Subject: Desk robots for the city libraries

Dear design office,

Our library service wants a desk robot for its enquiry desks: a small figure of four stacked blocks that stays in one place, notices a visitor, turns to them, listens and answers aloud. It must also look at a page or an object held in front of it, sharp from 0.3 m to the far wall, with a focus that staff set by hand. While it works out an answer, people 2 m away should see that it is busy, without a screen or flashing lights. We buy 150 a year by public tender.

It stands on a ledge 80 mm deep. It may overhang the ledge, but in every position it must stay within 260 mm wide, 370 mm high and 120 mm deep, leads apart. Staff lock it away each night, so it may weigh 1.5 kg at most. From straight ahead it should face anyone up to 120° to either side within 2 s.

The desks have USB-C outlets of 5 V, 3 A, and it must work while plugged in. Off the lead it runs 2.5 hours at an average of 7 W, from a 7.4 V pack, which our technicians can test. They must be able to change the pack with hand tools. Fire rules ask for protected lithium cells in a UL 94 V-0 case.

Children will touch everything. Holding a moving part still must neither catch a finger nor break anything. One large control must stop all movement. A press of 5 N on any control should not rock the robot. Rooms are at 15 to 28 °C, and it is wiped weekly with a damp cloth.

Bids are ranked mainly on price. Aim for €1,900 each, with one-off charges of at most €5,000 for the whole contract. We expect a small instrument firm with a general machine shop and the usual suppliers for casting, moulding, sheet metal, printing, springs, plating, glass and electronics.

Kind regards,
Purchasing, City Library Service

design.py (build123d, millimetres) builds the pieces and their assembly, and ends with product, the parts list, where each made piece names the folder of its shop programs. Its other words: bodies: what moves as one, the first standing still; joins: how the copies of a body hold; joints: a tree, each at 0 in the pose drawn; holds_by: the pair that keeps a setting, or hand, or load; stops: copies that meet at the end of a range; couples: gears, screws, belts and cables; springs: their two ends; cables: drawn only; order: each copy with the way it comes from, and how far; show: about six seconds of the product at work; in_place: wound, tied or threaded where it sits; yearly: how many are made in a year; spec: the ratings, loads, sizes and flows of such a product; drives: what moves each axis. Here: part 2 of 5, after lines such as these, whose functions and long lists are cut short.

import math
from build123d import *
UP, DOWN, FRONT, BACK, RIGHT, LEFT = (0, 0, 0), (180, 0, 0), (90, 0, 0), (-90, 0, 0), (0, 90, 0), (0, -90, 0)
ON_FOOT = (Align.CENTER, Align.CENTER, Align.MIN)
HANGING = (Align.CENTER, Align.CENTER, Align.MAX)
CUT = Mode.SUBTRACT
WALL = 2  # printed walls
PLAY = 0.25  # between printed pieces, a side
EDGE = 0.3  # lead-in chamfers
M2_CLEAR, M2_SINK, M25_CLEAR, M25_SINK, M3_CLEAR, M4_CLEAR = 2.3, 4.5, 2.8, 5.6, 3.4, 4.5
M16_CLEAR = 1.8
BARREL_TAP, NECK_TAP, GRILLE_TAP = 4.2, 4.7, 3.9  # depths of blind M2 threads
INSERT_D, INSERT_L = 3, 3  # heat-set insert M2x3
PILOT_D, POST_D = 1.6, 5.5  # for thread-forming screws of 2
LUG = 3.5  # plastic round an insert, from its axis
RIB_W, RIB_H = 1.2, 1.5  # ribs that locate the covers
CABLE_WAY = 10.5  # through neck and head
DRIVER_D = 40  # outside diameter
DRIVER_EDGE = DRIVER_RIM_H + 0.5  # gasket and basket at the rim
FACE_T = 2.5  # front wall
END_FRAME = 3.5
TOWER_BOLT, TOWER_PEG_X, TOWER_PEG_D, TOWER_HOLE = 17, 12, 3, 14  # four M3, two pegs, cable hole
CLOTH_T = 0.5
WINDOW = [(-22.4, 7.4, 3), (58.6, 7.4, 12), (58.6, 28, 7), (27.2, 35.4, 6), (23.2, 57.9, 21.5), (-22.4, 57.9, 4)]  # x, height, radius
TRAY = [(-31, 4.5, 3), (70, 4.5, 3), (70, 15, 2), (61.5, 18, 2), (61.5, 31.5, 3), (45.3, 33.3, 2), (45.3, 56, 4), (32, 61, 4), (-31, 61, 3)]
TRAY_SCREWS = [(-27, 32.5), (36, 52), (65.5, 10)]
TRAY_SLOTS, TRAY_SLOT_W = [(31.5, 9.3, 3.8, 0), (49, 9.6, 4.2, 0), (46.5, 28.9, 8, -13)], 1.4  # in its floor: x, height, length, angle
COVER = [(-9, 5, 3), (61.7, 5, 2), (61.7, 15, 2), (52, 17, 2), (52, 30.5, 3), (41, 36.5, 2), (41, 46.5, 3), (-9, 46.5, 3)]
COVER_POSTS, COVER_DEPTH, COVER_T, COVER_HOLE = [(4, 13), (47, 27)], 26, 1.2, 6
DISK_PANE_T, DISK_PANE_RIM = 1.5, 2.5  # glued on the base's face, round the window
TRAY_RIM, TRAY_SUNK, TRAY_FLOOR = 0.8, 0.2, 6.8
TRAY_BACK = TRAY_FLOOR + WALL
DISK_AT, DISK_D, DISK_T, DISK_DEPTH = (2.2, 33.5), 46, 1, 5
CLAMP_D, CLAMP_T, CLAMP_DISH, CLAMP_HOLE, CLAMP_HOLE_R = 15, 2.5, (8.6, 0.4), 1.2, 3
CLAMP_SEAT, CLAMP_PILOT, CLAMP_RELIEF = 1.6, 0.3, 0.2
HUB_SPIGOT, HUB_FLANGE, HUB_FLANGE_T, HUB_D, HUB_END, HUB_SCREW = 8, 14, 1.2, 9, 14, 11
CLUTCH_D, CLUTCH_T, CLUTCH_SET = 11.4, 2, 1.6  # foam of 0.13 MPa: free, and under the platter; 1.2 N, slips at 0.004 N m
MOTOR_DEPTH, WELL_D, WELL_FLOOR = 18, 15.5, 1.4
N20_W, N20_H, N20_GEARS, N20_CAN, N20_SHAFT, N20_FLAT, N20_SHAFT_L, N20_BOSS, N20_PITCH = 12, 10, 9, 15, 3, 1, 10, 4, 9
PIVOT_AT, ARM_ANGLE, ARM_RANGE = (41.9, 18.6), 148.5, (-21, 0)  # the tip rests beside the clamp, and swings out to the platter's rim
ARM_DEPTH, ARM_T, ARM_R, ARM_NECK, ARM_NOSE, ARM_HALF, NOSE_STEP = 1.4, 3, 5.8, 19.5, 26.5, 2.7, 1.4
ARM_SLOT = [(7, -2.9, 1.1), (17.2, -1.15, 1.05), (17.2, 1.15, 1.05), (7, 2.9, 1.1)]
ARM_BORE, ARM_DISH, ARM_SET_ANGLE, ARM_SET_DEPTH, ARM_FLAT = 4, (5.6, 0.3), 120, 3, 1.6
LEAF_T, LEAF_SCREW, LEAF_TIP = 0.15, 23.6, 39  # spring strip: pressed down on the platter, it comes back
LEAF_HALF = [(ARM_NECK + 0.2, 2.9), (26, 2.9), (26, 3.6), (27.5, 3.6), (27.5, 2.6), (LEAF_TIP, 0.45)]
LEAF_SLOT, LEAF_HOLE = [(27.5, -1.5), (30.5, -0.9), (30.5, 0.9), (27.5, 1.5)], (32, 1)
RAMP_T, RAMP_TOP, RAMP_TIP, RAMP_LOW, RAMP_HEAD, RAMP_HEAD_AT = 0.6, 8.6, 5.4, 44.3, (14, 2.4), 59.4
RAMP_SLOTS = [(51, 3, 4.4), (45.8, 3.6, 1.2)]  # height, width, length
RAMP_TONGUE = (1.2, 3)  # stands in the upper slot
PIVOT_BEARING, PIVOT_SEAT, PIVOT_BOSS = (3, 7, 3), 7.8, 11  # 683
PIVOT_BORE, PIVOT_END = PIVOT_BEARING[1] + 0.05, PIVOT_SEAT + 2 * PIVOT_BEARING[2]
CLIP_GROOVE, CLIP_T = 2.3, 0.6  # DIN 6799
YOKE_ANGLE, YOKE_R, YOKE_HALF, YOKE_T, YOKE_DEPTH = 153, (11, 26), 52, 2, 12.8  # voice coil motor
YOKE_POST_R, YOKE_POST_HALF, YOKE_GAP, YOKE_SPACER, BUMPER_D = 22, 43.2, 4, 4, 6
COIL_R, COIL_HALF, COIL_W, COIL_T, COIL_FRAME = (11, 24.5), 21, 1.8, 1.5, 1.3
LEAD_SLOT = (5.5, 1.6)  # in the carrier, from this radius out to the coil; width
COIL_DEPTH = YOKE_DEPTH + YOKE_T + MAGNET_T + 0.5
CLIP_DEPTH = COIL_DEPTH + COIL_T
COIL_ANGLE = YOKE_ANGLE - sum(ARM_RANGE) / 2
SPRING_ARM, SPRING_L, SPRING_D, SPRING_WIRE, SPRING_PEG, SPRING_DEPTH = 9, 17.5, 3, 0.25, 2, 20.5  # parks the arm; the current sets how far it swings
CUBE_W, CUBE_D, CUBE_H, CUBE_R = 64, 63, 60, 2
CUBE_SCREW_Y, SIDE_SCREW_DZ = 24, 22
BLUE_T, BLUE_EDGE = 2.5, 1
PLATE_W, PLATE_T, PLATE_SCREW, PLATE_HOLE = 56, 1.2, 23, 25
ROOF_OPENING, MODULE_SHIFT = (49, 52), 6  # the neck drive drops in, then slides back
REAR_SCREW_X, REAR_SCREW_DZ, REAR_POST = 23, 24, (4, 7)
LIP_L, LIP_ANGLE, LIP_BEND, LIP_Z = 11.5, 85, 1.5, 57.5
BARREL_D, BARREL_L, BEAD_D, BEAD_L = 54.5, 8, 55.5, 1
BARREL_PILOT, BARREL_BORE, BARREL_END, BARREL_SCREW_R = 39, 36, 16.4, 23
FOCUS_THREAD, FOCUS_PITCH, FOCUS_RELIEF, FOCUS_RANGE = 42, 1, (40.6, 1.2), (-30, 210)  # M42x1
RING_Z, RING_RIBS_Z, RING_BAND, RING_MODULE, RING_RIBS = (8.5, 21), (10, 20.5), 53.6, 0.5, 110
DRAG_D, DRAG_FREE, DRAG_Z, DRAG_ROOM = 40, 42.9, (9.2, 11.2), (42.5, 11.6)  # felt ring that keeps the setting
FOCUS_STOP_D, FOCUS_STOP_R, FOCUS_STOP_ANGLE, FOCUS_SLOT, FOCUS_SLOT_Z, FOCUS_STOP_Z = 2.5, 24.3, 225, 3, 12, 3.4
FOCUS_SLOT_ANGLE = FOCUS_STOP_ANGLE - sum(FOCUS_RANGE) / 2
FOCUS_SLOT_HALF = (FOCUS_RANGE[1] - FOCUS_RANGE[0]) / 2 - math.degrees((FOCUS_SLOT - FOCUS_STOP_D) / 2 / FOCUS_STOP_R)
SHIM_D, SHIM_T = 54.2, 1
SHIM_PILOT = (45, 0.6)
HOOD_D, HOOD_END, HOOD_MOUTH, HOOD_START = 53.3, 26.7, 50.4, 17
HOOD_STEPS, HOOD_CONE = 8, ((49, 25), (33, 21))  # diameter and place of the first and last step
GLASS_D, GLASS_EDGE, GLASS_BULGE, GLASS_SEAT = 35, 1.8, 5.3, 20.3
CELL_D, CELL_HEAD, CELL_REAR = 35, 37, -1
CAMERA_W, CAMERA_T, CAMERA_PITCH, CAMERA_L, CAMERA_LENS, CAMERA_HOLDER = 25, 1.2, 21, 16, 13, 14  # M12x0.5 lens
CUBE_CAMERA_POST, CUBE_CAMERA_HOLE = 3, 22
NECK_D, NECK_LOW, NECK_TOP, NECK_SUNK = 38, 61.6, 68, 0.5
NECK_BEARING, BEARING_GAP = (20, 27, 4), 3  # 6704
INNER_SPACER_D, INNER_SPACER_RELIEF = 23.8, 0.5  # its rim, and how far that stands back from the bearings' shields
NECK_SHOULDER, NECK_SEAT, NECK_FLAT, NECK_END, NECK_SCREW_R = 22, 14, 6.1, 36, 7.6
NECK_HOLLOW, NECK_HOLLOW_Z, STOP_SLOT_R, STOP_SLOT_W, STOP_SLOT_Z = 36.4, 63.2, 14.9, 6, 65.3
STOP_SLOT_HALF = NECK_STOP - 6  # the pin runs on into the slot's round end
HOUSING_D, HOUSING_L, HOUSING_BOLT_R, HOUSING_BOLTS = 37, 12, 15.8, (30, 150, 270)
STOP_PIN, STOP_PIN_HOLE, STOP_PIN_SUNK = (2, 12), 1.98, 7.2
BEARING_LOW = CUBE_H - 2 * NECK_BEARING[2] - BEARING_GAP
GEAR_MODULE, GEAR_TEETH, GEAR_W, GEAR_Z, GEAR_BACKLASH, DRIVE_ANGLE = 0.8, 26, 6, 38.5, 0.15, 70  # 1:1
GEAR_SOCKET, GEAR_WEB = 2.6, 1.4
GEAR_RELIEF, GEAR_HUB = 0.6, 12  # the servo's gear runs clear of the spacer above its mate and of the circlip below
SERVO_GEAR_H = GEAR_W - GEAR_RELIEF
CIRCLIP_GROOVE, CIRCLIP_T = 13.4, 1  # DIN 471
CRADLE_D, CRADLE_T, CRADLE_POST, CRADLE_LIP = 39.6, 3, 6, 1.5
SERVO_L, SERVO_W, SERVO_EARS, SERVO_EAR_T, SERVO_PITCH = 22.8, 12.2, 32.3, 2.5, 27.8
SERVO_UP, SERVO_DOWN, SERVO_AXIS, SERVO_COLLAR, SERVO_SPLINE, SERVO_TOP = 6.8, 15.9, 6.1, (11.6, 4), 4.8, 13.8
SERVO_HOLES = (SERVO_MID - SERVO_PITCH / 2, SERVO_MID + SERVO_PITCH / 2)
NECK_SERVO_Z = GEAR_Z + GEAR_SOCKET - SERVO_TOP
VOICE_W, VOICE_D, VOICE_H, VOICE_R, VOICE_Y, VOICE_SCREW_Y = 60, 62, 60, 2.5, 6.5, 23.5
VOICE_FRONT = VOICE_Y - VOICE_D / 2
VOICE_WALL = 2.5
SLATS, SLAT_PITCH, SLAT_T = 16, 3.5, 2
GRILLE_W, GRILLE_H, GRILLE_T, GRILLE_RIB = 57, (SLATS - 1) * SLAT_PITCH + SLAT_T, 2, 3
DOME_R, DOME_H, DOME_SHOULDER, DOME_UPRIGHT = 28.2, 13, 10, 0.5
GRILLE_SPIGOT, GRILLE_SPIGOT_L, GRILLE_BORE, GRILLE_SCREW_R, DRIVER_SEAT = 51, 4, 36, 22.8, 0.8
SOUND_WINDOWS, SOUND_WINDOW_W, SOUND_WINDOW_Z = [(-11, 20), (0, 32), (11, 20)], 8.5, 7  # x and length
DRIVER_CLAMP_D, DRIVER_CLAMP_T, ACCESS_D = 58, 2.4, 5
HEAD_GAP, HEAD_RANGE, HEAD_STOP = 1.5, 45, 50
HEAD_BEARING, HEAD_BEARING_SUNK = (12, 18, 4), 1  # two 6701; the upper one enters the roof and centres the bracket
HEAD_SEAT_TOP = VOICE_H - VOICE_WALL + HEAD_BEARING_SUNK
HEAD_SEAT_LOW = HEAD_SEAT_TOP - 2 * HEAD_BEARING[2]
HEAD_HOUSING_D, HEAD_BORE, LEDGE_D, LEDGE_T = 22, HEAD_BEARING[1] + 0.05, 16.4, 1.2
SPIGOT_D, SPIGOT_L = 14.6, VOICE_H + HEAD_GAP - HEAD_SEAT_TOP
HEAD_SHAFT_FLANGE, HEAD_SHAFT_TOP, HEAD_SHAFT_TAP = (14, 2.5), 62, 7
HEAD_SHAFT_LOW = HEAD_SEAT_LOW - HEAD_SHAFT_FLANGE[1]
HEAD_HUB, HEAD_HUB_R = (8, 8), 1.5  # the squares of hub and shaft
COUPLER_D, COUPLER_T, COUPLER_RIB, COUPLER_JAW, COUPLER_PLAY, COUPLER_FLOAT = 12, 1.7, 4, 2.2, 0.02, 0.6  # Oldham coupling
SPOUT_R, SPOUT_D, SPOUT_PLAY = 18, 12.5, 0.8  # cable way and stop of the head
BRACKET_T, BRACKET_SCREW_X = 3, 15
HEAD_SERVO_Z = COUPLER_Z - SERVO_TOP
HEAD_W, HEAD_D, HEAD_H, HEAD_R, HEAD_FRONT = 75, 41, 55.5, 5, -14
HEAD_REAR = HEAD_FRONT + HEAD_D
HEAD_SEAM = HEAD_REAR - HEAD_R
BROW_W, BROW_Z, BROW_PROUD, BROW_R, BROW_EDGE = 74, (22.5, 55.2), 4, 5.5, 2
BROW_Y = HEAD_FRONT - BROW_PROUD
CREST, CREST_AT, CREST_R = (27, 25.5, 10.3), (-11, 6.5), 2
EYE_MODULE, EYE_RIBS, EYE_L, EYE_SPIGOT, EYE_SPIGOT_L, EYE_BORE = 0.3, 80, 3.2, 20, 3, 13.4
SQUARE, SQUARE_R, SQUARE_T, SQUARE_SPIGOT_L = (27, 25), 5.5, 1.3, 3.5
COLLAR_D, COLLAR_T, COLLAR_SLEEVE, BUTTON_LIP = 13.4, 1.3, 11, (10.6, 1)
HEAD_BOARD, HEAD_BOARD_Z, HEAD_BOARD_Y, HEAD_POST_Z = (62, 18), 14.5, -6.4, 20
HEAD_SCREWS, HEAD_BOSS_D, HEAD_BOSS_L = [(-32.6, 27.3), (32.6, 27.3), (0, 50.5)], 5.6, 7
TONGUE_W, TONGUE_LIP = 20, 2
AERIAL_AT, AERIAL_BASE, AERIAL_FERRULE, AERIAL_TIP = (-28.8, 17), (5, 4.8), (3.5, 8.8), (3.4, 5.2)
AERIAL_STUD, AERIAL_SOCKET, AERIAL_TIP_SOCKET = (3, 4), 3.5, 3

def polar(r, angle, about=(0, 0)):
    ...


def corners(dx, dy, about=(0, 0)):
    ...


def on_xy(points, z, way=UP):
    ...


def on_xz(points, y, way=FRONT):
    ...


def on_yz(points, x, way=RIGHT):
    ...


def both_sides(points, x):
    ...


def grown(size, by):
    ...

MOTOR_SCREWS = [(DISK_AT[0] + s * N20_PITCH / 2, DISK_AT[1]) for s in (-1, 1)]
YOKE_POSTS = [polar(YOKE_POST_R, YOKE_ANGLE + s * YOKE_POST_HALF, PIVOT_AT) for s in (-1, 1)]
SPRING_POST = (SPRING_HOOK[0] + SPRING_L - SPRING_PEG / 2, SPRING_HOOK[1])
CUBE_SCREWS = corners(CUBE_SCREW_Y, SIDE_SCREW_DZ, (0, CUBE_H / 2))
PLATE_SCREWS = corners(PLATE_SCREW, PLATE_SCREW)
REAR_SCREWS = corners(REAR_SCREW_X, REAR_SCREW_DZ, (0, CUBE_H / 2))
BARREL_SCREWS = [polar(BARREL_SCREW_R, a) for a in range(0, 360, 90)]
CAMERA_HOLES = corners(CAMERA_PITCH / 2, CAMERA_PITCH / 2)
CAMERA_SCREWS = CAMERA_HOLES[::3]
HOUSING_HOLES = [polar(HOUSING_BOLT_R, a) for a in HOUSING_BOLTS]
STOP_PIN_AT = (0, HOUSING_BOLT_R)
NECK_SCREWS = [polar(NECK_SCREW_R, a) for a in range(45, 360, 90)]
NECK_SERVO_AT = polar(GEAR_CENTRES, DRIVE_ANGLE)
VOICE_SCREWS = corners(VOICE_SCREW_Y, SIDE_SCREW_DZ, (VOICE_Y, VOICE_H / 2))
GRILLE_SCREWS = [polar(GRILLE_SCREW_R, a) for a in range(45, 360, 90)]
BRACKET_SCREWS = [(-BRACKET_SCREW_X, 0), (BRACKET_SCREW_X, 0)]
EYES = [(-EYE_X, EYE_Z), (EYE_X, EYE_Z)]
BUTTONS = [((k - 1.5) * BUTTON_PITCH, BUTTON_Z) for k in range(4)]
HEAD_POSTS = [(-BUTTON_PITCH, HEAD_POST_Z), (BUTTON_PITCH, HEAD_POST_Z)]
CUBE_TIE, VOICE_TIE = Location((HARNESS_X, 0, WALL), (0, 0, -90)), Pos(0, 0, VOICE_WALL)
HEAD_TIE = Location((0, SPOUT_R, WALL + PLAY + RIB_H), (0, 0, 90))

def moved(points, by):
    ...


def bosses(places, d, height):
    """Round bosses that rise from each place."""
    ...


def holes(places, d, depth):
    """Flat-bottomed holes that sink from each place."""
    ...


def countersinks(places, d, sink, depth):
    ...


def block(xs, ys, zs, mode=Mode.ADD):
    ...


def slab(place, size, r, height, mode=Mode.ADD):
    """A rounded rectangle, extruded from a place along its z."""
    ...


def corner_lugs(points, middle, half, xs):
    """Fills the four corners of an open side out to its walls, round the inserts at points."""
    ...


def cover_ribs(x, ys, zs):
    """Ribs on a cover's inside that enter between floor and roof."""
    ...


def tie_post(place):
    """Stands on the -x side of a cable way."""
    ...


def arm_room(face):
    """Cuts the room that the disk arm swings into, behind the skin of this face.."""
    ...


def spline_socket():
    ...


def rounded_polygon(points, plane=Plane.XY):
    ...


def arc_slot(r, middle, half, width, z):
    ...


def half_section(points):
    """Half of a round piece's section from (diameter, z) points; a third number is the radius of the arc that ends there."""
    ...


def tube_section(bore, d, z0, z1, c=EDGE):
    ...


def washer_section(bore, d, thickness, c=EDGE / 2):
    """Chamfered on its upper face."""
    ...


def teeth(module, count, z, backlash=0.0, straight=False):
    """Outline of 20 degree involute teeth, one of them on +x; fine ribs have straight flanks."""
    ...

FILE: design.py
# ================================================================ disk unit (z toward the viewer, 0 on the base's face)
def spring_peg(at):
    """Its head keeps the spring's loop on."""
    neck = SPRING_DEPTH + SPRING_D / 2 + 0.1
    bosses(on_xy([at], -CLIP_DEPTH, DOWN), SPRING_PEG, neck - CLIP_DEPTH)
    bosses(on_xy([at], -neck, DOWN), SPRING_PEG + 1.2, 1)


def make_disk_tray():
    window = rounded_polygon(WINDOW)
    with BuildPart() as tray:
        extrude(rounded_polygon(TRAY, Plane.XY.offset(-FACE_T)), amount=TRAY_BACK - FACE_T, dir=(0, 0, -1))
        for inset, depth, mode in ((0.15, FACE_T, Mode.ADD), (0.15 + TRAY_RIM, TRAY_FLOOR, CUT)):
            with BuildSketch(Plane.XY.offset(-TRAY_SUNK)):
                add(window)
                offset(amount=-inset)
            extrude(amount=depth - TRAY_SUNK, dir=(0, 0, -1), mode=mode)
        holes(on_xy(TRAY_SCREWS, -FACE_T), POST_D + 2 * PLAY, TRAY_FLOOR - FACE_T)
        holes(on_xy(TRAY_SCREWS, -FACE_T), M2_CLEAR, TRAY_BACK)
        arm_room(Plane.XY)
        with BuildSketch(Plane.XY.offset(-TRAY_FLOOR)):
            for *at, length, angle in TRAY_SLOTS:
                with Locations(tuple(at)):
                    SlotOverall(length, TRAY_SLOT_W, rotation=angle)
        extrude(amount=-WALL / 2, mode=CUT)
        # seat of the ramp
        x = DISK_AT[0]
        block((x - RAMP_TOP / 2 - PLAY, x + RAMP_TOP / 2 + PLAY), (RAMP_HEAD_AT - 3, RAMP_HEAD_AT), (0, -FACE_T - RAMP_T), CUT)
        block((x - RAMP_HEAD[0] / 2 - PLAY, x + RAMP_HEAD[0] / 2 + PLAY), (RAMP_HEAD_AT - RAMP_HEAD[1] / 2 - PLAY, RAMP_HEAD_AT + RAMP_HEAD[1]), (-FACE_T, -FACE_T - RAMP_T), CUT)
        # well for the hub, with the motor on its floor
        bosses(on_xy([DISK_AT], -TRAY_BACK, DOWN), WELL_D + 3.5, MOTOR_DEPTH - TRAY_BACK)
        holes(on_xy([DISK_AT], 0), WELL_D, MOTOR_DEPTH - WELL_FLOOR)
        holes(on_xy([DISK_AT], 0), N20_BOSS + PLAY, MOTOR_DEPTH)
        holes(on_xy(MOTOR_SCREWS, 0), M16_CLEAR, MOTOR_DEPTH)
        holes([Location((x, DISK_AT[1] + WELL_D, -HUB_SCREW), BACK)], 3.5, WELL_D)  # the key's way to the set screw
        # pivot, yoke pads, spring post and the cover's posts
        bosses(on_xy([PIVOT_AT], -TRAY_BACK, DOWN), PIVOT_BOSS, PIVOT_END - TRAY_BACK)
        holes(on_xy([PIVOT_AT], -PIVOT_SEAT), PIVOT_BORE, PIVOT_END)
        holes(on_xy([PIVOT_AT], 0), PIVOT_BEARING[1] - 1.4, PIVOT_END)
        bosses(on_xy(YOKE_POSTS, -TRAY_BACK, DOWN), POST_D + 1, YOKE_DEPTH - TRAY_BACK)
        holes(on_xy(YOKE_POSTS, -YOKE_DEPTH, DOWN), PILOT_D, YOKE_DEPTH - TRAY_FLOOR - WALL / 2)
        bosses(on_xy([SPRING_POST], -TRAY_BACK, DOWN), POST_D, CLIP_DEPTH - TRAY_BACK)
        spring_peg(SPRING_POST)
        bosses(on_xy(COVER_POSTS, -TRAY_BACK, DOWN), POST_D, COVER_DEPTH - TRAY_BACK)
        holes(on_xy(COVER_POSTS, -COVER_DEPTH, DOWN), PILOT_D, 6)
    return tray.part


def make_disk_cover():
    """Keeps the base's loose leads off gears, coil and spring."""
    rim, back = TRAY_BACK + PLAY, COVER_DEPTH + COVER_T
    outline = rounded_polygon(COVER)
    with BuildPart() as cover:
        for inset, depth, mode in ((0, back, Mode.ADD), (COVER_T, COVER_DEPTH, CUT)):
            with BuildSketch(Plane.XY.offset(-rim)):
                add(outline)
                offset(amount=-inset)
            extrude(amount=depth - rim, dir=(0, 0, -1), mode=mode)
        slab(Pos(*DISK_AT, -back), grown((N20_W, N20_H), 2 * PLAY), 0.5, COVER_T, CUT)
        holes(on_xy(COVER_POSTS, -COVER_DEPTH), M2_CLEAR, COVER_T)
        holes(on_xy([PIVOT_AT], -COVER_DEPTH), COVER_HOLE, COVER_T)
    return cover.part


def make_disk_pane():
    """Keeps fingers and damp cloths out of the recess."""
    window = rounded_polygon(WINDOW)
    with BuildPart() as pane:
        with BuildSketch():
            add(window)
            offset(amount=DISK_PANE_RIM)
        extrude(amount=DISK_PANE_T, dir=(0, 0, 1))
    return pane.part


def make_platter():
    with BuildPart() as platter:
        revolve(washer_section(HUB_SPIGOT + 0.1, DISK_D, DISK_T), Axis.Z)
    return platter.part


HUB_FACE = DISK_DEPTH - CLAMP_PILOT
HUB_SHOULDER = DISK_DEPTH + DISK_T + CLUTCH_SET
HUB_BORE_END = MOTOR_DEPTH - N20_SHAFT_L - 0.3


def make_platter_hub():
    """On the motor's D shaft.."""
    flange = -HUB_SHOULDER - HUB_FLANGE_T
    with BuildPart() as hub:
        revolve(half_section([(1.6, -HUB_FACE), (HUB_SPIGOT - 0.3, -HUB_FACE), (HUB_SPIGOT, -HUB_FACE - 0.15), (HUB_SPIGOT, -HUB_SHOULDER), (HUB_FLANGE, -HUB_SHOULDER), (HUB_FLANGE, flange),
                              (HUB_D, flange), (HUB_D, EDGE - HUB_END), (HUB_D - 2 * EDGE, -HUB_END), (N20_SHAFT + 0.05, -HUB_END), (N20_SHAFT + 0.05, -HUB_BORE_END), (1.6, -HUB_BORE_END)]), Axis.Z)
        holes([Location((0, HUB_D / 2, -HUB_SCREW), BACK)], 2, HUB_D / 2)
    return hub.part


def make_clutch_pad():
    with BuildPart() as pad:
        with BuildSketch():
            Circle(CLUTCH_D / 2)
            Circle(HUB_SPIGOT / 2 + 0.2, mode=CUT)
        extrude(amount=CLUTCH_T)
    return pad.part


def make_hub_clamp():
    """Origin: on the platter. It bottoms on the hub, so the foam alone sets the slip."""
    dish, seat, pilot = CLAMP_T - CLAMP_DISH[1], CLAMP_T - CLAMP_SEAT, HUB_SPIGOT + 0.1
    with BuildPart() as clamp:
        revolve(half_section([(M16_CLEAR, CLAMP_PILOT), (pilot, CLAMP_PILOT), (pilot, 0), (CLUTCH_D, 0), (CLUTCH_D, CLAMP_RELIEF), (CLAMP_D, CLAMP_RELIEF), (CLAMP_D, CLAMP_T - 0.5),
                              (CLAMP_D - 1, CLAMP_T), (CLAMP_DISH[0], CLAMP_T), (CLAMP_DISH[0], dish), (3.2, dish), (3.2, seat), (M16_CLEAR, seat)]), Axis.Z)
        with PolarLocations(CLAMP_HOLE_R, 4):
            Hole(CLAMP_HOLE / 2)
    return clamp.part


def arm_outline():
    with BuildSketch() as outline:
        lean = math.degrees(math.atan2(ARM_HALF, ARM_NECK) + math.acos(ARM_R / math.hypot(ARM_NECK, ARM_HALF)))
        half = [polar(ARM_R, lean), (ARM_NECK, ARM_HALF), (ARM_NOSE, ARM_HALF)]
        Circle(ARM_R)
        Polygon(*[(x, -y) for x, y in half], *half[::-1], align=None)
    return outline.sketch


def make_disk_arm():
    """Origin: the pivot, on its front; it points along +x."""
    with BuildPart() as arm:
        extrude(arm_outline(), amount=ARM_T, dir=(0, 0, -1))
        block((ARM_NECK, ARM_NOSE), (-ARM_R, ARM_R), (0, -NOSE_STEP), CUT)
        extrude(rounded_polygon(ARM_SLOT), amount=ARM_T, dir=(0, 0, -1), mode=CUT)
        holes([Location()], ARM_BORE, ARM_T)
        holes([Location()], *ARM_DISH)
        holes([Pos(LEAF_SCREW, 0)], 1.6, ARM_T)
        holes([Rot(0, 0, ARM_SET_ANGLE) * Location((ARM_R, 0, ARM_DEPTH - ARM_SET_DEPTH), RIGHT)], 1.6, ARM_R)
    return arm.part


def make_suspension():
    with BuildPart() as leaf:
        with BuildSketch():
            Polygon(*[(x, -y) for x, y in LEAF_HALF], *LEAF_HALF[::-1], align=None)
            Polygon(*LEAF_SLOT, align=None, mode=CUT)
            with Locations((LEAF_SCREW, 0)):
                Circle(M16_CLEAR / 2, mode=CUT)
            with Locations((LEAF_HOLE[0], 0)):
                Circle(LEAF_HOLE[1] / 2, mode=CUT)
        extrude(amount=LEAF_T)
    return leaf.part


SHAFT_END = CLIP_DEPTH + CLIP_T + 1.2


def arm_shaft_section(d):
    """d: the journal, which the bearings sit on."""
    head, groove = ARM_BORE - 0.02, -CLIP_DEPTH - CLIP_T - 0.05
    return half_section([(0, -ARM_DEPTH), (head - 0.4, -ARM_DEPTH), (head, -ARM_DEPTH - 0.2), (head, -PIVOT_SEAT), (d, -PIVOT_SEAT), (d, -CLIP_DEPTH), (CLIP_GROOVE, -CLIP_DEPTH),
                         (CLIP_GROOVE, groove), (d, groove), (d, EDGE - SHAFT_END), (d - 2 * EDGE, -SHAFT_END), (0, -SHAFT_END)])


def make_arm_shaft():
    """Both flats look along +x: one for the arm's set screw, one for the coil carrier."""
    d = PIVOT_BEARING[0]
    with BuildPart() as shaft:
        revolve(arm_shaft_section(d), Axis.Z)
        block((ARM_FLAT, ARM_BORE), (-ARM_BORE, ARM_BORE), (-ARM_SET_DEPTH - 1, -ARM_SET_DEPTH + 1), CUT)
        block((CLIP_GROOVE / 2 + 0.05, d), (-d, d), (-PIVOT_END - 0.2, -SHAFT_END), CUT)
    return shaft.part


def make_disk_bracket():
    """The small bracket over the platter. Origin: under the platter's axis, at the base's underside."""
    under = RAMP_HEAD_AT - RAMP_HEAD[1] / 2
    half = [(RAMP_TIP / 2, RAMP_LOW), (RAMP_TOP / 2 - 0.7, under - 3), (RAMP_TOP / 2, under - 1.8), (RAMP_TOP / 2, under)]
    with BuildPart() as ramp:
        with BuildSketch():
            Polygon(*half, *[(-x, y) for x, y in half[::-1]], align=None)
            with Locations((0, RAMP_HEAD_AT)):
                Rectangle(*RAMP_HEAD)
            for y, *size in RAMP_SLOTS:
                with Locations((0, y)):
                    RectangleRounded(*size, 0.4, mode=CUT)
            with Locations((0, RAMP_SLOTS[0][0] - RAMP_SLOTS[0][2] / 2)):
                Rectangle(*RAMP_TONGUE, align=(Align.CENTER, Align.MIN))
        extrude(amount=RAMP_T)
    return ramp.part


def coil_outline():
    near, far = [(r, r * math.tan(math.radians(COIL_HALF))) for r in COIL_R]
    return rounded_polygon([(near[0], -near[1], 2.1), (far[0], -far[1], 2.5), (*far, 2.5), (*near, 2.1)])


def make_coil_carrier():
    """The arm's tail behind the tray: coil along +x, spring lever and flat turned to match."""
    lever = polar(SPRING_ARM, 270 - COIL_ANGLE)
    with BuildPart() as carrier:
        with BuildSketch(Plane.XY.offset(-CLIP_DEPTH)):
            add(coil_outline())
            offset(amount=COIL_FRAME)
            SlotCenterPoint((COIL_R[0] / 2, 0), (0, 0), 7)
            SlotCenterPoint((lever[0] / 2, lever[1] / 2), lever, 4)
            with BuildSketch(mode=Mode.PRIVATE) as room:
                add(coil_outline())
                offset(amount=0.1)
            add(room.sketch, mode=CUT)
            with Locations((LEAD_SLOT[0], 0)):
                Rectangle(COIL_R[0] - LEAD_SLOT[0], LEAD_SLOT[1], align=(Align.MIN, Align.CENTER), mode=CUT)
        extrude(amount=COIL_T)
        bosses([Pos(0, 0, -COIL_DEPTH)], 7, COIL_DEPTH - PIVOT_END - 0.5)
        bosses([Pos(0, 0, -COIL_DEPTH)], 5, COIL_DEPTH - PIVOT_END)
        spring_peg(lever)
        with BuildSketch(Plane.XY.rotated((0, 0, ARM_ANGLE + ARM_SET_ANGLE - COIL_ANGLE))):
            Circle(PIVOT_BEARING[0] / 2 + 0.05)
            with Locations((CLIP_GROOVE / 2 + 0.1, 0)):
                Rectangle(2, 4, align=(Align.MIN, Align.CENTER), mode=CUT)
        extrude(amount=-CLIP_DEPTH, mode=CUT)
        holes([Location()], PIVOT_BEARING[0] + 0.1, PIVOT_END + 0.3)
    return carrier.part


def make_yoke():
    with BuildPart() as yoke:
        with BuildSketch() as outline:
            Circle(YOKE_R[1])
            Polygon((0, 0), polar(3 * YOKE_R[1], -YOKE_HALF), polar(3 * YOKE_R[1], YOKE_HALF), align=None, mode=Mode.INTERSECT)
            Rectangle(2 * YOKE_R[0], 2 * YOKE_R[1], mode=CUT)  # straight on the pivot's side
            fillet([v for v in outline.vertices() if abs(v.Y) > 1e-3], 2)
        extrude(amount=YOKE_T, dir=(0, 0, 1))
        holes(on_xy([polar(YOKE_POST_R, s * YOKE_POST_HALF) for s in (-1, 1)], YOKE_T), M2_CLEAR, YOKE_T)
    return yoke.part


def make_return_spring():
    with BuildPart() as spring:
        Cylinder(SPRING_D / 2, SPRING_L, align=ON_FOOT)
        Hole(SPRING_D / 2 - SPRING_WIRE)
    return spring.part


# ================================================================ lens cube
def make_lens_cube():
    """A frame with front, floor, roof and two rear posts; both sides and the back are covers."""
    side, half, mid = CUBE_W / 2 - CUBE_R, CUBE_D / 2, (0, CUBE_H / 2)
    with BuildPart() as cube:
        Box(2 * side, CUBE_D, CUBE_H, align=ON_FOOT)
        block((-side, side), (WALL - half, half), (WALL, CUBE_H - WALL), CUT)
        slab(Pos(0, 0, CUBE_H), ROOF_OPENING, 2, -WALL, CUT)
        for s in (-1, 1):
            corner_lugs(CUBE_SCREWS, mid, (half, CUBE_H / 2), (s * (side - 4), s * side))
            block((s * (side - REAR_POST[0]), s * side), (half - REAR_POST[1], half), (0, CUBE_H))
        for x, y in PLATE_SCREWS:
            block((x - math.copysign(LUG, x), math.copysign(side, x)), (y - math.copysign(LUG, y), math.copysign(half, y)), (CUBE_H - 4.5, CUBE_H))
        for x, z in REAR_SCREWS:
            block((x - math.copysign(LUG, x), math.copysign(side, x)), (half - 4.5, half), (z - LUG - 1, z + LUG + 1))
        holes(both_sides(CUBE_SCREWS, side) + on_xy(PLATE_SCREWS, CUBE_H) + on_xz(REAR_SCREWS, half, BACK), INSERT_D, 4.5)
        # floor
        holes(on_xy(corners(TOWER_BOLT, TOWER_BOLT), WALL), M3_CLEAR, WALL)
        holes([Pos(0, 0, WALL)], TOWER_HOLE, WALL)
        bosses(on_xy([(s * TOWER_PEG_X, 0) for s in (-1, 1)], 0, DOWN), TOWER_PEG_D, WALL - PLAY)
        holes([CUBE_TIE], CABLE_WAY, WALL)
        tie_post(CUBE_TIE)
        # front
        bosses(on_xz(moved(CAMERA_HOLES, mid), WALL - half, BACK), POST_D, CUBE_CAMERA_POST)
        holes(on_xz(moved(CAMERA_SCREWS, mid), -half), PILOT_D, WALL + CUBE_CAMERA_POST)
        holes(on_xz([mid], -half), CUBE_CAMERA_HOLE, WALL)
        holes(on_xz(moved(BARREL_SCREWS, mid), -half), M2_CLEAR, WALL)
    return cube.part


def make_lens_cube_cover():
    side, reach = CUBE_W / 2 - CUBE_R, CUBE_SCREW_Y - LUG - 1.5
    with BuildPart() as cover:
        Box(CUBE_W, CUBE_D, CUBE_H, align=ON_FOOT)
        fillet(cover.edges().filter_by(Axis.Y), CUBE_R)
        split(bisect_by=Plane.YZ.offset(side))
        cover_ribs(side, (-reach, reach), (WALL, CUBE_H - WALL))
        countersinks(on_yz(CUBE_SCREWS, CUBE_W / 2), M2_CLEAR, M2_SINK, CUBE_R)
    return cover.part


def make_faceplate():
    """Origin: the middle of its front."""
    with BuildPart() as plate:
        slab(Location(), (CUBE_W, CUBE_H), CUBE_R, -BLUE_T)
        fillet(plate.edges().group_by(Axis.Z)[-1], BLUE_EDGE)
        holes([Location()], BARREL_PILOT + 0.2, BLUE_T)
        holes(on_xy(BARREL_SCREWS, 0), M2_CLEAR, BLUE_T)
    return plate.part


def make_rear_plate():
    """Origin: the middle of its lower edge, on the cube's back; the lip leans out behind the roof."""
    centre, turn = (LIP_BEND + PLATE_T, LIP_Z), 180 - LIP_ANGLE
    with BuildPart() as plate:
        with BuildSketch(Plane.YZ):
            with BuildLine():
                for r in (LIP_BEND, LIP_BEND + PLATE_T):
                    Line((centre[0] - r, 0), (centre[0] - r, LIP_Z))
                    CenterArc(centre, r, 180, -LIP_ANGLE)
                    Line(polar(r, turn, centre), polar(LIP_L, turn - 90, polar(r, turn, centre)))
                Line((0, 0), (PLATE_T, 0))
                Line(*[polar(LIP_L, turn - 90, polar(r, turn, centre)) for r in (LIP_BEND, LIP_BEND + PLATE_T)])
            make_face()
        extrude(amount=CUBE_W / 2, both=True)
        fillet(plate.edges().filter_by(lambda e: abs(e.length - PLATE_T) < 1e-3 and (e.center().Z < 1 or e.center().Y > LIP_L)), CUBE_R)
        holes(on_xz(REAR_SCREWS, 0), M2_CLEAR, PLATE_T)
    return plate.part


def make_top_plate():
    with BuildPart() as plate:
        with BuildSketch():
            RectangleRounded(PLATE_W, PLATE_W, 1.5)
            Circle(PLATE_HOLE / 2, mode=CUT)
            with Locations(*PLATE_SCREWS, *HOUSING_HOLES, STOP_PIN_AT):
                Circle(M2_CLEAR / 2, mode=CUT)
        extrude(amount=PLATE_T)
    return plate.part


# ================================================================ large lens (z forward, 0 on the blue plate)
FOCUS_STOP_AT = polar(FOCUS_STOP_R, FOCUS_STOP_ANGLE)


def stairs(steps):
    """(diameter, z) of the floor of each step, as the corners of a stepped bore that widens toward +z."""
    return [p for (d, z), (_, above) in zip(steps, steps[1:]) for p in ((d, z), (d, above))]


def make_lens_barrel():
    rear = PLAY - BLUE_T
    inside = [(BARREL_BORE, rear), (BARREL_BORE, BARREL_END - EDGE), (BARREL_BORE + 2 * EDGE, BARREL_END)]
    outside = [(BARREL_PILOT - 2 * EDGE, rear), (BARREL_PILOT, rear + EDGE), (BARREL_PILOT, 0), (BARREL_D, 0), (BARREL_D, BARREL_L - BEAD_L - 0.5), (BEAD_D, BARREL_L - BEAD_L), (BEAD_D, BARREL_L - EDGE),
               (BEAD_D - 2 * EDGE, BARREL_L), (FOCUS_THREAD, BARREL_L), (FOCUS_THREAD, DRAG_Z[0]), (DRAG_D, DRAG_Z[0]), (DRAG_D, DRAG_Z[1]), (FOCUS_THREAD, DRAG_Z[1]),
               (FOCUS_THREAD, BARREL_END - 0.5), (FOCUS_RELIEF[0], BARREL_END)]
    with BuildPart() as barrel:
        revolve(half_section(outside + inside[::-1]), Axis.Z)
        holes(on_xy(BARREL_SCREWS, 0, DOWN), 2, BARREL_TAP)
        holes(on_xy([FOCUS_STOP_AT], 0, DOWN), FOCUS_STOP_D, BARREL_L)
        holes(on_xy([FOCUS_STOP_AT], 0, DOWN), FOCUS_SLOT, FOCUS_STOP_Z)
    return barrel.part

def make_lens_baffle():
    """Black felt round the sensor, against stray light from the white wall.."""
    with BuildPart() as baffle:
        with BuildSketch():
            Circle(BARREL_BORE / 2 - PLAY)
            RectangleRounded(*grown((CAMERA_HOLDER, CAMERA_HOLDER), PLAY), 1, mode=CUT)
        extrude(amount=CLOTH_T)
    return baffle.part


def make_drag_ring():
    """Felt in the barrel's groove."""
    with BuildPart() as ring:
        with BuildSketch():
            Circle(DRAG_FREE / 2)
            Circle(DRAG_D / 2, mode=CUT)
        extrude(amount=DRAG_Z[1] - DRAG_Z[0])
    return ring.part


def focus_ring_blank():
    (z0, z1), (a, b), tip, (pilot, high) = RING_Z, RING_RIBS_Z, RING_MODULE * (RING_RIBS + 2), SHIM_PILOT
    return half_section([(DRAG_ROOM[0] + 2 * EDGE, z0), (RING_BAND, z0), (RING_BAND, a), (tip, a), (tip, b), (RING_BAND, b), (RING_BAND, z1), (pilot, z1), (pilot, z1 + high),
                         (FOCUS_THREAD, z1 + high), (FOCUS_THREAD, DRAG_ROOM[1]), DRAG_ROOM, (DRAG_ROOM[0], z0 + EDGE)])


def make_focus_ring():
    """It runs on the barrel's thread and carries the objective with it."""
    with BuildPart() as ring:
        revolve(focus_ring_blank(), Axis.Z)
        extrude(teeth(RING_MODULE, RING_RIBS, RING_Z[0], straight=True), amount=RING_Z[1], dir=(0, 0, 1), mode=Mode.INTERSECT)
        extrude(arc_slot(FOCUS_STOP_R, FOCUS_SLOT_ANGLE, FOCUS_SLOT_HALF, FOCUS_SLOT, RING_Z[0]), amount=FOCUS_SLOT_Z - RING_Z[0], dir=(0, 0, 1), mode=CUT)
    return ring.part


def make_focus_shim():
    """Sets the objective to infinity, between focus ring and front ring."""
    with BuildPart() as shim:
        revolve(washer_section(SHIM_PILOT[0] + 0.1, SHIM_D, SHIM_T), Axis.Z)
    return shim.part


def make_front_ring():
    (d0, z0), (d1, z1) = HOOD_CONE
    seat = RING_Z[1] + SHIM_T
    steps = [(d1 + (d0 - d1) * k / HOOD_STEPS, z1 + (z0 - z1) * (k - 1) / HOOD_STEPS) for k in range(1, HOOD_STEPS + 1)]
    inside = [(CELL_HEAD + 0.1, HOOD_START), (CELL_HEAD + 0.1, GLASS_SEAT), *stairs([(d1, GLASS_SEAT), *steps, (HOOD_MOUTH, z0), (0, HOOD_END - EDGE)]), (HOOD_MOUTH + 2 * EDGE, HOOD_END)]
    outside = [(FOCUS_RELIEF[0], HOOD_START), (FOCUS_THREAD, HOOD_START + 0.5), (FOCUS_THREAD, seat - FOCUS_RELIEF[1]), (FOCUS_RELIEF[0], seat - FOCUS_RELIEF[1]), (FOCUS_RELIEF[0], seat),
               (HOOD_D, seat), (HOOD_D, HOOD_END - 0.5), (HOOD_D - 1, HOOD_END)]
    with BuildPart() as ring:
        revolve(half_section(outside + inside[::-1]), Axis.Z)
    return ring.part


# ================================================================ neck drive (heights as in the lens cube)
def neck_blank():
    d, groove = NECK_BEARING[0], GEAR_Z - CIRCLIP_T - 0.1
    seat = NECK_SEAT - 0.03
    return half_section([(CABLE_WAY + 2 * EDGE, NECK_END), (seat - 2 * EDGE, NECK_END), (seat, NECK_END + EDGE), (seat, groove), (CIRCLIP_GROOVE, groove), (CIRCLIP_GROOVE, GEAR_Z), (seat, GEAR_Z),
                         (seat, BEARING_LOW + 0.2), (d - 2 * EDGE, BEARING_LOW + 0.2), (d, BEARING_LOW + 0.2 + EDGE), (d, CUBE_H), (NECK_SHOULDER, CUBE_H), (NECK_SHOULDER, NECK_LOW),
                         (NECK_D, NECK_LOW), (NECK_D, NECK_TOP - EDGE), (NECK_D - 2 * EDGE, NECK_TOP), (CABLE_WAY + 2 * EDGE, NECK_TOP), (CABLE_WAY, NECK_TOP - EDGE), (CABLE_WAY, NECK_END + EDGE)])


def make_neck():
    """The drum that shows, on a hollow shaft. Its skirt covers the housing's screws and the stop pin."""
    with BuildPart() as neck:
        revolve(neck_blank(), Axis.Z)
        with BuildSketch(Plane.XY.offset(NECK_LOW)):
            Circle(NECK_HOLLOW / 2)
            Circle(NECK_SHOULDER / 2, mode=CUT)
        extrude(amount=NECK_HOLLOW_Z - NECK_LOW, mode=CUT)
        extrude(arc_slot(STOP_SLOT_R, 90, STOP_SLOT_HALF, STOP_SLOT_W, NECK_LOW), amount=STOP_SLOT_Z - NECK_LOW, dir=(0, 0, 1), mode=CUT)
        with Locations(*[Rot(0, 0, DRIVE_ANGLE + turn) * Pos(NECK_FLAT, 0, NECK_END) for turn in (0, 180)]):
            Box(2, NECK_SEAT, GEAR_Z + GEAR_W + 0.5 - NECK_END, align=(Align.MIN, Align.CENTER, Align.MIN), mode=CUT)
        holes(on_xy(NECK_SCREWS, NECK_TOP), 2, NECK_TAP)
    return neck.part


def housing_blank():
    low, seat = CUBE_H - HOUSING_L, NECK_BEARING[1]
    return half_section([(PLATE_HOLE, low), (HOUSING_D - 2 * EDGE, low), (HOUSING_D, low + EDGE), (HOUSING_D, CUBE_H - EDGE), (HOUSING_D - 2 * EDGE, CUBE_H),
                         (seat + 2 * EDGE, CUBE_H), (seat, CUBE_H - EDGE), (seat, BEARING_LOW), (PLATE_HOLE, BEARING_LOW)])


def make_bearing_housing():
    with BuildPart() as housing:
        revolve(housing_blank(), Axis.Z)
        holes(on_xy(HOUSING_HOLES, CUBE_H), M2_CLEAR, HOUSING_L)
        holes(on_xy([STOP_PIN_AT], CUBE_H), STOP_PIN_HOLE, STOP_PIN_SUNK + 0.5)
    return housing.part


def make_bearing_spacer():
    with BuildPart() as spacer:
        revolve(tube_section(NECK_BEARING[1] - 2.6, NECK_BEARING[1] - 0.1, 0, BEARING_GAP, 0.15), Axis.Z)
    return spacer.part


def make_inner_spacer():
    """Backs the upper inner ring as the neck is pressed in, with the anvil under the lower one, so that no ball takes the force.
    It is as long as the outer spacer, which centres it by its rim until the neck is through.."""
    bore, top = NECK_BEARING[0] + 0.1, BEARING_GAP
    with BuildPart() as spacer:
        revolve(half_section([(bore + 2 * EDGE, 0), (NECK_SHOULDER, 0), (INNER_SPACER_D, INNER_SPACER_RELIEF), (INNER_SPACER_D, top - INNER_SPACER_RELIEF), (NECK_SHOULDER, top),
                              (bore + 2 * EDGE, top), (bore, top - EDGE), (bore, EDGE)]), Axis.Z)
    return spacer.part


def make_gear_spacer():
    with BuildPart() as spacer:
        revolve(tube_section(NECK_SEAT + 0.1, NECK_SHOULDER, 0, BEARING_LOW - GEAR_Z - GEAR_W, 0.15), Axis.Z)
    return spacer.part


def neck_gear_bore():
    with BuildSketch() as bore:
        Circle(NECK_SEAT / 2 + 0.01)
        Rectangle(2 * NECK_FLAT + 0.04, 2 * NECK_SEAT, mode=Mode.INTERSECT)
    return bore.sketch


def make_neck_gear():
    with BuildPart() as gear:
        extrude(teeth(GEAR_MODULE, GEAR_TEETH, 0, GEAR_BACKLASH / 2), amount=GEAR_W, dir=(0, 0, 1))
        extrude(neck_gear_bore(), amount=GEAR_W, dir=(0, 0, 1), mode=CUT)
    return gear.part


def make_servo_gear():
    with BuildPart() as gear:
        extrude(teeth(GEAR_MODULE, GEAR_TEETH, GEAR_RELIEF, GEAR_BACKLASH / 2), amount=SERVO_GEAR_H - GEAR_RELIEF, dir=(0, 0, 1))
        bosses([Location()], GEAR_HUB, GEAR_RELIEF)
        spline_socket()
        holes([Pos(0, 0, SERVO_GEAR_H)], M2_CLEAR, SERVO_GEAR_H)
        holes([Pos(0, 0, SERVO_GEAR_H)], M2_SINK, SERVO_GEAR_H - GEAR_SOCKET - GEAR_WEB)
    return gear.part


def servo_posts(at, ears, top, clear):
    """Two posts down to a servo's ears; the nearer one steps out by clear, round what sits on the spline."""
    (x, y), half, ear = at, CRADLE_POST / 2, ears + SERVO_EAR_T
    block((x + SERVO_HOLES[0] - half, x + SERVO_AXIS - SERVO_L - PLAY), (y - half, y + half), (ear, top))
    block((x + SERVO_AXIS + PLAY, x + clear + 4), (y - half, y + half), (ear, ears + SERVO_UP + SERVO_COLLAR[1] - 0.5))
    block((x + clear, x + clear + 4), (y - half, y + half), (ear, top))
    holes(on_xy([(x + dx, y) for dx in SERVO_HOLES], ear, DOWN), PILOT_D, 6.5)


def make_servo_cradle():
    """Hangs the neck's servo from the bearing housing, which its lip centres it on.."""
    top, (x, y), clear = CUBE_H - HOUSING_L, NECK_SERVO_AT, GEAR_MODULE * (GEAR_TEETH + 2) / 2 + 0.7
    with BuildPart() as cradle:
        with BuildSketch(Plane.XY.offset(top)):
            Circle(CRADLE_D / 2)
            left, right, rear = x + SERVO_HOLES[0] - CRADLE_POST / 2, x + clear + 4, y + CRADLE_POST / 2
            Polygon((left, 0), (CRADLE_D / 2 - 1, 0), (right, y - CRADLE_POST / 2), (right, rear), (left, rear), align=None)
            Circle(PLATE_HOLE / 2, mode=CUT)
        extrude(amount=-CRADLE_T)
        bosses([Pos(0, 0, top)], CRADLE_D, CRADLE_LIP)
        holes([Pos(0, 0, top + CRADLE_LIP)], HOUSING_D + PLAY, CRADLE_LIP)
        holes(on_xy(HOUSING_HOLES, top), INSERT_D, CRADLE_T)
        servo_posts(NECK_SERVO_AT, NECK_SERVO_Z, top, clear)
    return cradle.part


# ================================================================ voice cube
def voice_body():
    with BuildPart() as body:
        with Locations((0, VOICE_Y)):
            Box(VOICE_W, VOICE_D, VOICE_H, align=ON_FOOT)
        fillet(body.edges(), VOICE_R)
    return body.part


def make_voice_cube():
    side, mid, rear = VOICE_W / 2 - VOICE_R, (0, VOICE_H / 2), VOICE_FRONT + VOICE_D
    with BuildPart() as cube:
        add(voice_body())
        block((-side, side), (-VOICE_D, VOICE_D), (-1, VOICE_H + 1), Mode.INTERSECT)
        block((-side, side), (VOICE_FRONT + VOICE_WALL, rear - WALL), (VOICE_WALL, VOICE_H - VOICE_WALL), CUT)
        for s in (-1, 1):
            corner_lugs(VOICE_SCREWS, (VOICE_Y, VOICE_H / 2), (VOICE_D / 2 - WALL, VOICE_H / 2 - WALL), (s * (side - END_FRAME), s * side))
        holes(both_sides(VOICE_SCREWS, side), INSERT_D, END_FRAME)
        # floor, on the neck
        holes([Location((0, 0, 0), DOWN)], NECK_D + PLAY, NECK_SUNK)
        holes([Pos(0, 0, VOICE_WALL)], CABLE_WAY, VOICE_WALL)
        holes(on_xy(NECK_SCREWS, VOICE_WALL), M2_CLEAR, VOICE_WALL)
        tie_post(VOICE_TIE)
        # front and back; the holes in the back vent the driver and let the key in
        holes(on_xz([mid], VOICE_FRONT), GRILLE_SPIGOT + PLAY, VOICE_WALL)
        holes(on_xz(moved(GRILLE_SCREWS, mid), rear, BACK), ACCESS_D, WALL)
        # roof: it shuts the head's bearings in; four notches let the neck's screws through
        holes([Pos(0, 0, VOICE_H)], LEDGE_D, VOICE_WALL)
        holes([Pos(0, 0, HEAD_SEAT_TOP)], HEAD_BEARING[1] + 0.2, HEAD_BEARING_SUNK)
        holes(on_xy(NECK_SCREWS, VOICE_H), 4.2, VOICE_WALL)
        half = HEAD_STOP - math.degrees(SPOUT_PLAY / SPOUT_R)
        extrude(arc_slot(SPOUT_R, 90, half, SPOUT_D + 2 * SPOUT_PLAY, VOICE_H), amount=VOICE_WALL, dir=(0, 0, -1), mode=CUT)
        countersinks(on_xy(BRACKET_SCREWS, VOICE_H), M2_CLEAR, M2_SINK, VOICE_WALL)
    return cube.part


def make_voice_cube_cover():
    side, reach = VOICE_W / 2 - VOICE_R, VOICE_SCREW_Y - LUG - PLAY
    with BuildPart() as cover:
        add(voice_body())
        split(bisect_by=Plane.YZ.offset(side))
        cover_ribs(side, (VOICE_Y - reach, VOICE_Y + reach), (VOICE_WALL, VOICE_H - VOICE_WALL))
        countersinks(on_yz(VOICE_SCREWS, VOICE_W / 2), M2_CLEAR, M2_SINK, VOICE_R)
    return cover.part


def dome_section():
    """A round shoulder that runs into a flat crown."""
    foot, top, out = GRILLE_RIB + DOME_UPRIGHT, GRILLE_RIB + DOME_H, DOME_R - DOME_SHOULDER
    rise = top - foot - DOME_SHOULDER
    between = (out**2 + rise**2) / (2 * rise)  # from the crown's centre to the shoulder's
    x, z = polar(DOME_SHOULDER, math.degrees(math.acos(out / between)), (out, foot))
    return [(2 * DOME_R, GRILLE_RIB), (2 * DOME_R, foot), (2 * x, z, -DOME_SHOULDER), (0, top, -between - DOME_SHOULDER)]


SLOT_HEIGHTS = [(k - (SLATS - 2) / 2) * SLAT_PITCH for k in range(SLATS - 1)]


def make_grille():
    """Origin: the middle of the cube's front."""
    with BuildPart() as grille:
        revolve(half_section([(0, GRILLE_RIB), *dome_section()]), Axis.Z)
        block((-GRILLE_W / 2, GRILLE_W / 2), (-GRILLE_H / 2, GRILLE_H / 2), (0, GRILLE_RIB))
        Box(GRILLE_W, GRILLE_H, 3 * DOME_H, mode=Mode.INTERSECT)
        with Locations(*[(0, y, GRILLE_T) for y in SLOT_HEIGHTS]):
            Box(2 * GRILLE_W, SLAT_PITCH - SLAT_T, 2 * DOME_H, align=ON_FOOT, mode=CUT)
        back = Location((0, 0, -GRILLE_SPIGOT_L), DOWN)
        bosses([Pos(0, 0, -GRILLE_SPIGOT_L)], GRILLE_SPIGOT, GRILLE_SPIGOT_L)
        holes([back], GRILLE_BORE, GRILLE_SPIGOT_L)
        holes([back], DRIVER_D + 0.2, DRIVER_SEAT)
        for x, length in SOUND_WINDOWS:
            slab(Pos(x, 0), (SOUND_WINDOW_W, length), 3.5, SOUND_WINDOW_Z, CUT)
        holes(on_xy(GRILLE_SCREWS, -GRILLE_SPIGOT_L, DOWN), 2, GRILLE_TAP)
    return grille.part


def make_voice_speaker_cloth():
    """Glued in the grille's bore, clear of the driver's cone."""
    with BuildPart() as cloth:
        Cylinder(GRILLE_BORE / 2 - PLAY, CLOTH_T, align=ON_FOOT)
    return cloth.part


def make_vent_mesh():
    """Covers a hole in the cube's back from inside, once the grille's screws are in."""
    with BuildPart() as mesh:
        Cylinder(ACCESS_D / 2 + 1.5, CLOTH_T, align=ON_FOOT)
    return mesh.part


DRIVER_Z = DRIVER_SEAT - GRILLE_SPIGOT_L
DRIVER_CLAMP_Z = DRIVER_Z - DRIVER_EDGE - DRIVER_CLAMP_T


def make_speaker_clamp():
    """Draws the grille against the wall and holds the driver's rim."""
    with BuildPart() as clamp:
        with BuildSketch(Plane.XY.offset(DRIVER_CLAMP_Z)):
            Circle(DRIVER_CLAMP_D / 2)
            Rectangle(VOICE_W - 2 * VOICE_R - 2 * PLAY, VOICE_H - 2 * VOICE_WALL - 2 * PLAY, mode=Mode.INTERSECT)
            Circle(DRIVER_D / 2 - 2, mode=CUT)
        extrude(amount=-VOICE_WALL - DRIVER_CLAMP_Z)
        holes([Location()], GRILLE_SPIGOT + 2 * PLAY, DRIVER_EDGE - DRIVER_Z)
        holes(on_xy(GRILLE_SCREWS, 0), M2_CLEAR, -DRIVER_CLAMP_Z)
    return clamp.part


def make_servo_bracket():
    """Under the roof: the reamed seat of the head's bearings, with the head's servo hanging below it.."""
    top, low = VOICE_H - VOICE_WALL, HEAD_SEAT_LOW - LEDGE_T
    with BuildPart() as bracket:
        left, right = SERVO_HOLES[0] - CRADLE_POST / 2, BRACKET_SCREW_X + LUG
        slab(Pos((left + right) / 2, 0, top), (right - left, 2 * LUG + 2), 1, -BRACKET_T)
        bosses([Pos(0, 0, low)], HEAD_HOUSING_D, top - low)
        servo_posts((0, 0), HEAD_SERVO_Z, top, HEAD_HOUSING_D / 2 - 1)
        holes([Pos(0, 0, top)], HEAD_BORE, top - HEAD_SEAT_LOW)
        holes([Pos(0, 0, top)], LEDGE_D, top - low)
        holes(on_xy(BRACKET_SCREWS, top), INSERT_D, INSERT_L + 0.5)
    return bracket.part


def head_shaft_blank():
    d, flange, low, top = HEAD_BEARING[0], HEAD_SHAFT_FLANGE[0], HEAD_SHAFT_LOW, HEAD_SHAFT_TOP
    return half_section([(0, low), (flange, low), (flange, HEAD_SEAT_LOW), (d, HEAD_SEAT_LOW), (d, HEAD_SEAT_TOP - 0.2 - EDGE), (d - 2 * EDGE, HEAD_SEAT_TOP - 0.2), (d - 2 * EDGE, top),
                         (3, top), (3, top - HEAD_SHAFT_TAP), (0, top - HEAD_SHAFT_TAP)])


def make_head_shaft():
    """One screw clamps the bearings between its flange and the head."""
    with BuildPart() as shaft:
        revolve(head_shaft_blank(), Axis.Z)
        with BuildSketch(Plane.XY.offset(HEAD_SEAT_TOP - 0.2)):
            Circle(HEAD_BEARING[0])
            RectangleRounded(*HEAD_HUB, HEAD_HUB_R, mode=CUT)
        extrude(amount=HEAD_SHAFT_TOP - HEAD_SEAT_TOP + 0.2, mode=CUT)
        with Locations((0, 0, HEAD_SHAFT_LOW)):
            Box(2 * HEAD_SHAFT_FLANGE[0], COUPLER_RIB, COUPLER_JAW, align=ON_FOOT, mode=CUT)
    return shaft.part


def make_head_coupler():
    """Its rib slides in the shaft's slot, and its jaws across that on the hub, so the servo takes only torque. Origin: on the hub.."""
    with BuildPart() as coupler:
        bosses([Pos(0, 0, -COUPLER_JAW)], COUPLER_D, COUPLER_T + 2 * COUPLER_JAW)
        Box(HEAD_HUB[0] + 2 * COUPLER_PLAY, COUPLER_D, COUPLER_JAW, align=HANGING, mode=CUT)
        for s in (-1, 1):
            block((-COUPLER_D, COUPLER_D), (s * (COUPLER_RIB / 2 - COUPLER_PLAY), s * COUPLER_D), (COUPLER_T, COUPLER_T + COUPLER_JAW), CUT)
    return coupler.part


# ================================================================ head
def head_body(inset=0):
    with BuildPart() as body:
        with Locations((0, HEAD_FRONT + HEAD_D / 2, HEAD_H / 2)):
            Box(HEAD_W - 2 * inset, HEAD_D - 2 * inset, HEAD_H - 2 * inset)
        fillet(body.edges(), HEAD_R - inset)
    return body.part


def tongue(grow, z):
    with BuildSketch(Plane.XY.offset(z)) as outline:
        Circle(TONGUE_W / 2 + grow)
        Rectangle(TONGUE_W + 2 * grow, HEAD_SEAM, align=(Align.CENTER, Align.MIN))
    return outline.sketch


HEAD_CAMERA_Y = BROW_Y + CAMERA_L


def make_head_shell():
    """Slides over the back's tongue from the front."""
    inside = HEAD_FRONT + WALL
    with BuildPart() as brow:
        slab(Location((0, BROW_Y, sum(BROW_Z) / 2), BACK), (BROW_W, BROW_Z[1] - BROW_Z[0]), BROW_R, BROW_PROUD + HEAD_R)
        fillet(brow.edges().group_by(Axis.Y)[0], BROW_EDGE)
    with BuildPart() as crest:
        with Locations((*CREST_AT, HEAD_H - WALL)):
            Box(*CREST[:2], CREST[2] + WALL, align=ON_FOOT)
        fillet(crest.edges().filter_by(lambda e: e.center().Z > HEAD_H), CREST_R)
    with BuildPart() as shell:
        add([head_body(), brow.part, crest.part])
        add(head_body(WALL), mode=CUT)
        slab(Pos(*CREST_AT, HEAD_H - WALL), grown(CREST, -WALL), 1, CREST[2], CUT)
        block((-HEAD_W, HEAD_W), (HEAD_SEAM, HEAD_D), (-1, HEAD_H + 1), CUT)
        extrude(tongue(PLAY, 0), amount=WALL, mode=CUT)
        # eyes and cameras
        for eye in EYES:
            bosses(on_xz(moved(CAMERA_HOLES, eye), inside - 1, BACK), POST_D - 0.5, HEAD_CAMERA_Y - inside + 1)
            holes(on_xz(moved(CAMERA_SCREWS, eye), HEAD_CAMERA_Y, BACK), PILOT_D, 6)
        holes(on_xz(EYES, BROW_Y), CAMERA_LENS + 2, BROW_PROUD + WALL)
        holes(on_xz(EYES[:1], BROW_Y), EYE_SPIGOT + 0.2, EYE_SPIGOT_L + PLAY)
        slab(*on_xz(EYES[1:], BROW_Y), grown(SQUARE, -0.9), SQUARE_R - 1, -SQUARE_SPIGOT_L - PLAY, CUT)
        # buttons and their board
        holes(on_xz(BUTTONS, HEAD_FRONT), COLLAR_SLEEVE + 0.2, WALL)
        bosses(on_xz(HEAD_POSTS, inside, BACK), POST_D, HEAD_BOARD_Y - inside)
        holes(on_xz(HEAD_POSTS, HEAD_BOARD_Y, BACK), PILOT_D, 5.4)
        # bosses for the back and the aerial
        for x, z in HEAD_SCREWS:
            reach = HEAD_BOSS_D / 2
            xs = (x - math.copysign(reach, x), math.copysign(HEAD_W / 2 - 1, x)) if x else (-reach, reach)
            block(xs, (HEAD_SEAM - HEAD_BOSS_L, HEAD_SEAM), (z - reach, z + reach if x else HEAD_H - 1))
        holes(on_xz(HEAD_SCREWS, HEAD_SEAM, BACK), INSERT_D, 5)
        bosses(on_xy([AERIAL_AT], HEAD_H - 3.5), 7.5, 2)
        holes(on_xy([AERIAL_AT], HEAD_H), AERIAL_STUD[0] + 1, 3.5)
    return shell.part


HEAD_SCREW_SEAT = HEAD_SEAM + WALL
HEAD_FLOOR = WALL + PLAY + RIB_H


def make_head_back():
    """The head's back, with the tongue that stands on the bearings.."""
    with BuildPart() as back:
        add(head_body())
        add(head_body(WALL), mode=CUT)
        block((-HEAD_W, HEAD_W), (-HEAD_D, HEAD_SEAM), (-1, HEAD_H + 1), CUT)
        bosses(on_xz(HEAD_SCREWS, HEAD_SEAM, BACK), HEAD_BOSS_D + 1, HEAD_R - WALL + 0.3)
        holes(on_xz(HEAD_SCREWS, HEAD_REAR, BACK), M2_CLEAR, HEAD_R)
        holes(on_xz(HEAD_SCREWS, HEAD_REAR, BACK), 4.4, HEAD_REAR - HEAD_SCREW_SEAT)
        extrude(tongue(0, 0), amount=WALL + PLAY)
        with BuildSketch(Plane.XY.offset(WALL + PLAY)):  # lips that lie over the shell's floor
            with Locations((0, (HEAD_SEAM + 2) / 2)):
                Rectangle(TONGUE_W + 2 * TONGUE_LIP, HEAD_SEAM + 2)
            Circle(TONGUE_W / 2)
        extrude(amount=RIB_H)
        for s in (-1, 1):
            with BuildSketch(Plane.YZ.offset(s * (TONGUE_W / 2 - 1))):
                Polygon((2, WALL), (HEAD_REAR - WALL + 0.5, WALL + 1), (HEAD_REAR - WALL + 0.5, HEAD_H / 3), align=None)
            extrude(amount=0.8, both=True)
        # spigot with the pocket for the shaft's square, and the spout in the roof's slot
        bosses([Pos(0, 0, -SPIGOT_L)], SPIGOT_D, SPIGOT_L)
        chamfer(back.edges().group_by(Axis.Z)[0], EDGE)
        slab(Pos(0, 0, -SPIGOT_L), grown(HEAD_HUB, 0.1), HEAD_HUB_R, HEAD_SHAFT_TOP - HEAD_SEAT_TOP + 0.5, CUT)
        holes([Pos(0, 0, HEAD_FLOOR)], M3_CLEAR, HEAD_FLOOR)
        bosses([Pos(0, SPOUT_R, -HEAD_GAP - WALL)], SPOUT_D, HEAD_GAP + 2 * WALL)
        holes([Pos(0, SPOUT_R, 2 * WALL)], CABLE_WAY, HEAD_GAP + 3 * WALL)
        tie_post(HEAD_TIE)
    return back.part
